**Kick-off: deposition ring for the 200 mm sputtering chamber**

Our chamber users need a replaceable deposition ring. It lies loose round the wafer chuck, catches metal that passes the wafer's edge, shields the chuck's wall and insulates the cover ring. It must lift off for cleaning without tools. Plan for 600 a year.

Heights are from the chuck's ledge; diameters are about its axis.

**Fixed neighbours**
- Chuck: ceramic, wall 194 mm, growing up to 8 ppm/K; ledge 213 mm across.
- Wafer: SEMI M1, 200 mm, back at 4.4 mm, landing up to 0.25 mm off centre.
- Pin: 3.175 mm, upright on a 115 mm radius, top at 1.2 mm.
- Cover ring: 15 N, bearing from 226 to 234 mm at 3.5 mm. Inboard it reaches in to 214 mm, with its underside at 5.5 mm.
- Shield: leaves room for a 245 mm diameter.

**Targets**
- Mass at most 250 g, for gloved fingertips.
- At least 0.3 mm clear of the wafer.
- At least 1.5 mm for film under the wafer's edge, ring and wafer centred.
- The wafer covers whatever part of the ring comes nearest its back, at the worst offsets, cold and with chuck and ring at 400 °C.
- A chuck at 400 °C must not bind in a cold ring.
- Turning at most 0.5° either way.
- Carries the cover ring even if it lands on one spot.
- No straight path from the plasma to the cover ring's bearing face.
- Insulates at 1 kV when clean.
- Film stays on until service.

**Environment:** 1e-8 mbar base pressure, argon plasma, nitrogen, 20 to 400 °C, 150 °C bake; acid or alkali stripping.

## Design

## What the wafer's edge and the heat demand

The ring must stay close under the wafer without touching it, yet leave depth for film. It also needs enough play for a hot chuck, and every bit of play moves it relative to the wafer.

- **Hot chuck, cold ring:** 194 × 8e-6 × 380 K = 0.59 mm growth on diameter.
- **Cover ring:** 15 N, normally spread round the ring, at worst on one spot.
- **Hot ring, cold wafer:** the ring grows outward while a newly landed wafer has not.

## Why alumina

| Material | For | Against |
|---|---|---|
| Stainless steel | tough, easily machined | conducts; at about 17 ppm/K a 99 mm radius grows 0.64 mm, more than the 0.57 mm of overhang left at the worst offsets |
| Fused silica | insulates, hardly grows | much weaker; attacked by alkali stripping |
| **Alumina, 99.5%** | insulates, survives stripping, about 300 MPa in bending | brittle; fits need diamond grinding |

At 7 ppm/K, an alumina radius of 99 mm grows 0.26 mm by 400 °C. One solid piece avoids joints and trapped gas. Its own weight holds it down.

## A section with a lip, a channel and a ridge

| Section | Result |
|---|---|
| Flat band, 4.0 mm high | shields the chuck, but leaves only 0.4 mm for film |
| Flat band, 2.6 mm high | room for film, but a 1.8 mm opening towards the chuck's wall |
| **Lip, channel and ridge** | shields at the lip and stores film outside it |

The lip stands 4.0 mm over the seat, 0.4 mm below the wafer. Its outer edge is at 197.4 mm diameter, so a centred wafer overhangs it by 1.3 mm. With an overhang of 1 mm, the standard's smallest wafer, 199.8 mm, would fall about 0.1 mm short of covering the lip at 400 °C, and a hot ring under a cold 200 mm wafer would leave only about 1.4 mm for film. Reducing the ring's play instead would let the hot chuck bind. Between the centring tabs the lip is 0.85 mm wide at the top, with a 0.65 mm flat after the edges are broken. A flank sloping 35° from vertical widens it to 1.8 mm at the channel floor, more than its 1.4 mm height there. An R1 foot avoids a sharp root.

The channel is about 8 mm across at the lip's height, with its floor 2.6 mm over the seat. The foot radius takes a little depth at the wafer's edge, leaving 1.78 mm for film.

The ridge rises to 4.7 mm, 1.2 mm above the cover ring's ledge and 0.8 mm below the cover ring. A line from the inner edge of the bearing face over the ridge would need a height of about 6.2 mm at the cover ring's inner edge. The underside there is at 5.5 mm, so the straight path is blocked with both rings centred. The ridge and the outer channel corner have R1.5 blends, because film flakes off sharp corners.

## Centring with seven tabs

A continuous 194.7 mm bore would centre the ring, but leave only a 0.35 mm gap all round for trapped gas. Tabs 0.5 mm proud open that gap to 0.85 mm between them. Tabs 0.8 mm proud would take 0.3 mm off the lip's 0.65 mm flat.

The tab tips lie on 194.7 mm, giving 0.70 mm of diametral clearance against the hot chuck's 0.59 mm. Grinding to ±0.05 mm still leaves it free.

The number of tabs matters because the ring drifts furthest between two of them:

| Tabs | Greatest drift | Overhang left, cold |
|---|---|---|
| Three, equally spaced | about 0.65 mm | about 0.35 mm |
| **Seven** | 0.35 / cos 36° = 0.43 mm | 1.30 − 0.43 − 0.25 wafer − 0.05 grinding = 0.57 mm |

The tabs stand at ±38.5°, ±90°, ±141.5° and 180° from the slot. The widest space is across the slot, and it sets the 0.43 mm. At 400 °C the lip's growth takes another 0.26 mm, and the smallest wafer 0.1 mm, so three tabs would leave nothing.

## Stopping rotation without stopping growth

A round 3.6 mm hole would leave 0.21 mm beside the pin. If the pin moves out with a chuck at 400 °C, it travels 115 × 8e-6 × 380 = 0.35 mm. A cold ring can follow by only about 0.05 mm before a tab touches the hot chuck, so a hole could jam and crack the ring.

A radial slot holds the pin sideways and lets ring and chuck grow by different amounts. It is 3.6 mm wide, 8 mm long and open at the rim. Its 2 mm depth puts the roof at 1.7 mm, 0.5 mm above the pin. Root edges have R0.3 against heat cracks; outside edges have R0.2 against chipping.

## Carrying the cover ring

The seat runs out to 215 mm, past the 213 mm ledge even with the ring drifted. Outside it the underside steps down 0.3 mm, so the pin reaches 1.5 mm into the slot. Above the slot, 1.8 mm of alumina is left under the cover ring's ledge.

The cover ring's ledge is flat from 225.1 to 234.5 mm, so the bearing face fits within it when centred. Outside, a 2.5 mm high bevel at 30° with R0.5 ends gives the cover ring a slope to slide over.

- **One-spot load over the slot:** taking the roof as a beam of 3.6 mm span and width, 15 × 3.6 / 4 = 13.5 N·mm. Divided by 3.6 × 1.8² / 6, this gives 7 MPa.
- **Tipping:** 15 N × (117 − 106.5) = 158 N·mm, against 1.96 N × 106.5 = 209 N·mm from the ring's weight. It stays seated.

## Making 600 a year in a ceramic that shrinks

A die for the finished shape is hard to justify at 600 a year, and the fits would still need grinding. A plain pressed blank, machined before firing, suits lots of about 200.

| Piece or face | Material | Process | Demand on the shape |
|---|---|---|---|
| Deposition ring, whole | 99.5% alumina | isostatic pressing, green turning and milling, sintering | no closed hollows; cutter radii in corners, R3 at the tab flanks |
| Seat, tabs, bore, slot, rim, ledge, lip | same | diamond grinding after firing | stock of about 0.45 mm a side, 0.35 on the slot's roof |
| Channel and ridge top | same | coarse green turning, left as fired | kept apart from the fits |

The green part is about 1.2 times full size. Shrinkage varies, so each powder lot needs a trial ring. The tab tips and lip are ground in one holding from the finished seat, which keeps their relative error small.

The film-holding texture is turned in. A fired feed of 0.20 mm and a nose radius of 0.3 mm give Ra = 0.20² / (32 × 0.3) = 0.004 mm. There is no coating. The finished ring is washed, baked and bagged. There are no bought parts.

## Fitting it in the chamber

1. Cool and vent the chamber; lift out the cover ring and the old ring.
2. Wipe the chuck's ledge and check the new ring for chips.
3. With the channel upward, bring the slot over the pin.
4. Lower the ring level until it sits flat.
5. Refit the cover ring, pump down and bake.

## Check against the brief

| Target | Verdict |
|---|---|
| Room for 245 mm | Met: 238 mm, 238.6 mm at 400 °C |
| At most 250 g | Met: about 200 g (52 cm³ × 3.9 g/cm³) |
| Lifts off without tools | Not shown: nothing fastens it, but the 3.5 mm between rim and shield is too narrow for gloved fingertips. The buyer must say whether the chuck rises clear of the shield; if not, the ring needs a grip |
| 0.3 mm clear of wafer | Met: 0.4 mm cold, 0.39 mm hot, 0.34 mm if the lip is also ground 0.05 mm high |
| 1.5 mm for film, centred | Met at drawn size: 1.78 mm cold, or about 1.2 mm at the worst offsets; about 1.68 mm, centred, with the ring at 400 °C under a cold wafer, or 1.62 mm with a 199.8 mm wafer. The as-fired floor may therefore stand at most 0.1 mm high, which the trial rings must confirm; otherwise it must be cut deeper |
| Wafer covers nearest part, cold | Met round the plain edge: 0.57 mm left, or 0.47 mm with the standard's smallest wafer, 199.8 mm. **Missed** at the wafer's notch |
| The same at 400 °C | Met round the plain edge: 0.57 − 0.26 = 0.31 mm left, or 0.21 mm with a 199.8 mm wafer. **Missed** at the wafer's notch |
| Hot chuck does not bind | Met: 0.59 mm growth in at least 0.65 mm |
| Turning at most 0.5° | Met: (0.21 + 0.35) / 115 = 0.28°; 0.41° with a hot ring on a cold chuck |
| Cover ring on one spot | Met by calculation: 7 MPa over the slot against about 300 MPa, no tipping |
| No straight plasma path | Met with the cover ring on the chuck's axis: with this ring drifted 0.43 mm, the line still needs about 5.75 mm against 5.5 mm. The cover ring's own play isn't given, and about 0.35 mm would open the path, so the buyer must state it; more play needs a higher ridge |
| 1 kV when clean | To be tested: 1.8 mm of alumina at 18 kV/mm gives 32 kV through the body, but the surface path is unproven |
| Vacuum, heat and stripping | To be tested on the first lot |
| Film stays on | To be tested: turned grooves may hold it less well than a blasted face |
| 600 a year | Process chosen for it; not costed |

A ring hotter than its chuck is worse than both at 400 °C: it can drift 0.75 mm, which uses up the whole overhang of a badly placed cold wafer of full size. The lip can then emerge about 0.1 mm beyond the smallest wafer. This stays open: how much hotter the ring runs must be worked out, and the lip's outer edge brought in if it would show.

The wafer's notch can also uncover a spot of the lip, which has no specified texture to hold film. The notch is at least 1 mm deep, and a lip short enough to hide there, which the model doesn't have, would have almost no width, so the buyer must say before release whether the notch may be left out of this target. The narrow lip needs careful handling, and blanks that shrink or warp beyond the grinding stock are scrapped.

design.py (build123d, millimetres) builds the pieces and their assembly, and ends with product, the parts list, where each made piece names the folder of its shop programs. Its other words: order: each copy with the way it comes from, and how far; part_of: the larger machine; carries: the load of its use; yearly: how many are made in a year; spec: the ratings, loads, sizes and flows of such a product.

FILE: design.py
"""Alumina deposition ring for the wafer chuck of a 200 mm sputtering chamber."""
from math import radians, tan

from build123d import *


# Chamber parts that the ring fits
WAFER_D = 200  # SEMI M1 wafer
CHUCK_D = WAFER_D - 6
CHUCK_H = 4.4  # from its ledge to the wafer's back
CHUCK_GAP = 0.35  # radial play: a cold ring still clears a ceramic chuck at 400 C
WAFER_GAP = 0.4  # over the lip

# Band; heights count from the seat, upward as fitted
OUTER_D = 238
SEAT_D = 215  # the land that lies on the chuck's ledge, which is at least 2 smaller
STEP = 0.3  # the outer band hangs this far below the seat
EDGE_BREAK = 0.2  # against chipping
BORE_BREAK = 0.1  # the same on the bore, where the lip has little width to give

# Centring tabs
TAB_TIP_D = CHUCK_D + 2 * CHUCK_GAP
TAB_PROUD = 0.5  # more would narrow the lip
BORE_D = TAB_TIP_D + 2 * TAB_PROUD
TAB_PITCH = 51.5  # three tabs to each side of the slot, and one opposite
TAB_ANGLES = sorted([180] + [side + k * TAB_PITCH for side in (90, 270) for k in (-1, 0, 1)])
TAB_ROOT_ANGLE = 7
TAB_FLANK_R = 3

# Anti-rotation slot, on +X
SLOT_W = 3.6  # takes a pin of 1/8 inch
SLOT_L = 8
SLOT_DEPTH = 2  # the pin enters 1.5 at most
SLOT_ROOT_R = 0.3  # heat cracks start at square corners
SLOT_ANGLE = -43

# Collecting face
LIP_D = WAFER_D - 2.6  # stays under the wafer's plain edge at 400 C, with the ring's play and a wafer placed 0.25 off centre
LIP_H = CHUCK_H - WAFER_GAP
CHANNEL_D = 210  # outer edge of the channel's floor
CHANNEL_H = 2.6
RIDGE_INNER_D = 216
RIDGE_OUTER_D = 221
RIDGE_FOOT_D = 224  # the cover ring rests on the flat ledge outside it, from 226 to 234
RIDGE_H = 4.7  # makes a labyrinth with the cover ring
LEDGE_H = 3.5
LIP_SLOPE = 35  # makes the lip wider at its root than it is high
LIP_ROOT_R = 1
BLEND_R = 1.5  # film flakes off sharp corners
FILM_RA = 0.004  # roughness of channel and ridge, in the solid ceramic, that holds the film
BEVEL_H = 2.5  # lead-in for the cover ring
BEVEL_ANGLE = 30
RIM_R = 0.5  # on the rim and both ends of the bevel, over which the cover ring slides

HEIGHT = STEP + RIDGE_H
SLOT_END_X = OUTER_D / 2 - SLOT_L + SLOT_W / 2
SLOT_FLOOR = SLOT_DEPTH - STEP

# Corners of the section as (radius, height), from the bore along the underside and back over the top
SEAT = [(TAB_TIP_D / 2, 0), (SEAT_D / 2, 0), (SEAT_D / 2 + STEP, -STEP)]
RIM = [(OUTER_D / 2, -STEP)]
BEVEL = [(OUTER_D / 2, LEDGE_H - BEVEL_H), (OUTER_D / 2 - BEVEL_H * tan(radians(BEVEL_ANGLE)), LEDGE_H)]
RIDGE = [(RIDGE_FOOT_D / 2, LEDGE_H), (RIDGE_OUTER_D / 2, RIDGE_H), (RIDGE_INNER_D / 2, RIDGE_H)]
CHANNEL = [(CHANNEL_D / 2, CHANNEL_H), (LIP_D / 2 + (LIP_H - CHANNEL_H) * tan(radians(LIP_SLOPE)), CHANNEL_H)]
LIP = [(LIP_D / 2, LIP_H), (TAB_TIP_D / 2, LIP_H)]


def band_section():
    """The radial section through a tab."""
    with BuildSketch() as section:
        Polygon(*SEAT, *RIM, *BEVEL, *RIDGE, *CHANNEL, *LIP, align=None)
        for corners, radius in ((RIM + BEVEL, RIM_R), (RIDGE + CHANNEL[:1], BLEND_R), (CHANNEL[1:], LIP_ROOT_R), (LIP[:1], EDGE_BREAK)):
            fillet([section.vertices().sort_by_distance(corner)[0] for corner in corners], radius)
    return section.sketch


def bore_reliefs():
    """The bore from tab to tab; the round ends are the tabs' flanks."""
    with BuildSketch() as reliefs:
        for start, end in zip(TAB_ANGLES, TAB_ANGLES[1:] + [TAB_ANGLES[0] + 360]):
            with BuildLine(mode=Mode.PRIVATE):
                arc = CenterArc((0, 0), BORE_D / 2 - TAB_FLANK_R, start + TAB_ROOT_ANGLE / 2, end - start - TAB_ROOT_ANGLE)
            SlotArc(arc, 2 * TAB_FLANK_R)
    return reliefs.sketch


def slot_outline():
    """The pin's slot, open at the rim so that the ring can grow when hot."""
    with BuildSketch() as slot:
        SlotCenterPoint((OUTER_D / 2, 0), (SLOT_END_X, 0), SLOT_W)
    return slot.sketch


def make_deposition_ring():
    with BuildPart() as ring:
        with BuildSketch(Plane.XZ):
            add(band_section())
        revolve(axis=Axis.Z)

        # Bore, leaving the tabs, with both its edges broken
        with BuildSketch():
            add(bore_reliefs())
        extrude(amount=LIP_H, mode=Mode.SUBTRACT)
        for height in (0, LIP_H):
            land = ring.faces().filter_by(Plane.XY).filter_by_position(Axis.Z, height - 0.01, height + 0.01)[0]
            chamfer(land.inner_wires()[0].edges(), BORE_BREAK)

        # Blind slot in the underside, with a round root and its edges broken all round
        with BuildSketch(Plane.XY.offset(-STEP)):
            add(slot_outline())
        slot = extrude(amount=SLOT_DEPTH, mode=Mode.PRIVATE)
        add(slot.fillet(SLOT_ROOT_R, slot.edges().group_by(Axis.Z)[-1]), mode=Mode.SUBTRACT)
        fillet(ring.edges(Select.NEW), EDGE_BREAK)
    return ring.part


if __name__ == "__main__":
    assembly = Compound(children=[
        Location((0, 0, RIDGE_H), (180, 0, -SLOT_ANGLE)) * make_deposition_ring(),  # Deposition ring-1
    ])

RING = "Deposition ring-1"
product = {
    "name": "Ceramic deposition ring, 200 mm",
    "yearly": 600,
    "part_of": "sputtering chamber",
    # Alumina of 99.5% or purer, ivory throughout, with no glaze or coat; its roughness is not drawn
    "pieces": {"Deposition ring": {"folder": "deposition_ring", "material": "ceramic Al2O3", "finish": "#d9cca3 ceramic"}},
    "order": [{"put": [RING]}],
    "carries": [{"on": [RING], "newtons": 15}],
    "spec": {
        "size": [OUTER_D, OUTER_D, HEIGHT],
        "grams": 200,
        "wafer": WAFER_D,
        "mates": [[RING, f"pedestal wall {CHUCK_D}"], [RING, "pedestal ledge"], [RING, "anti-rotation pin 1/8"], [RING, "cover ring"]],
        "vacuum": [RING],
        "wetted": [RING],
        "mbar": 1e-8,
        "bake_c": 150,
        "range_c": [20, 400],
        "meets": ["Ar plasma", "N2", "sputtered metal"],
    },
}
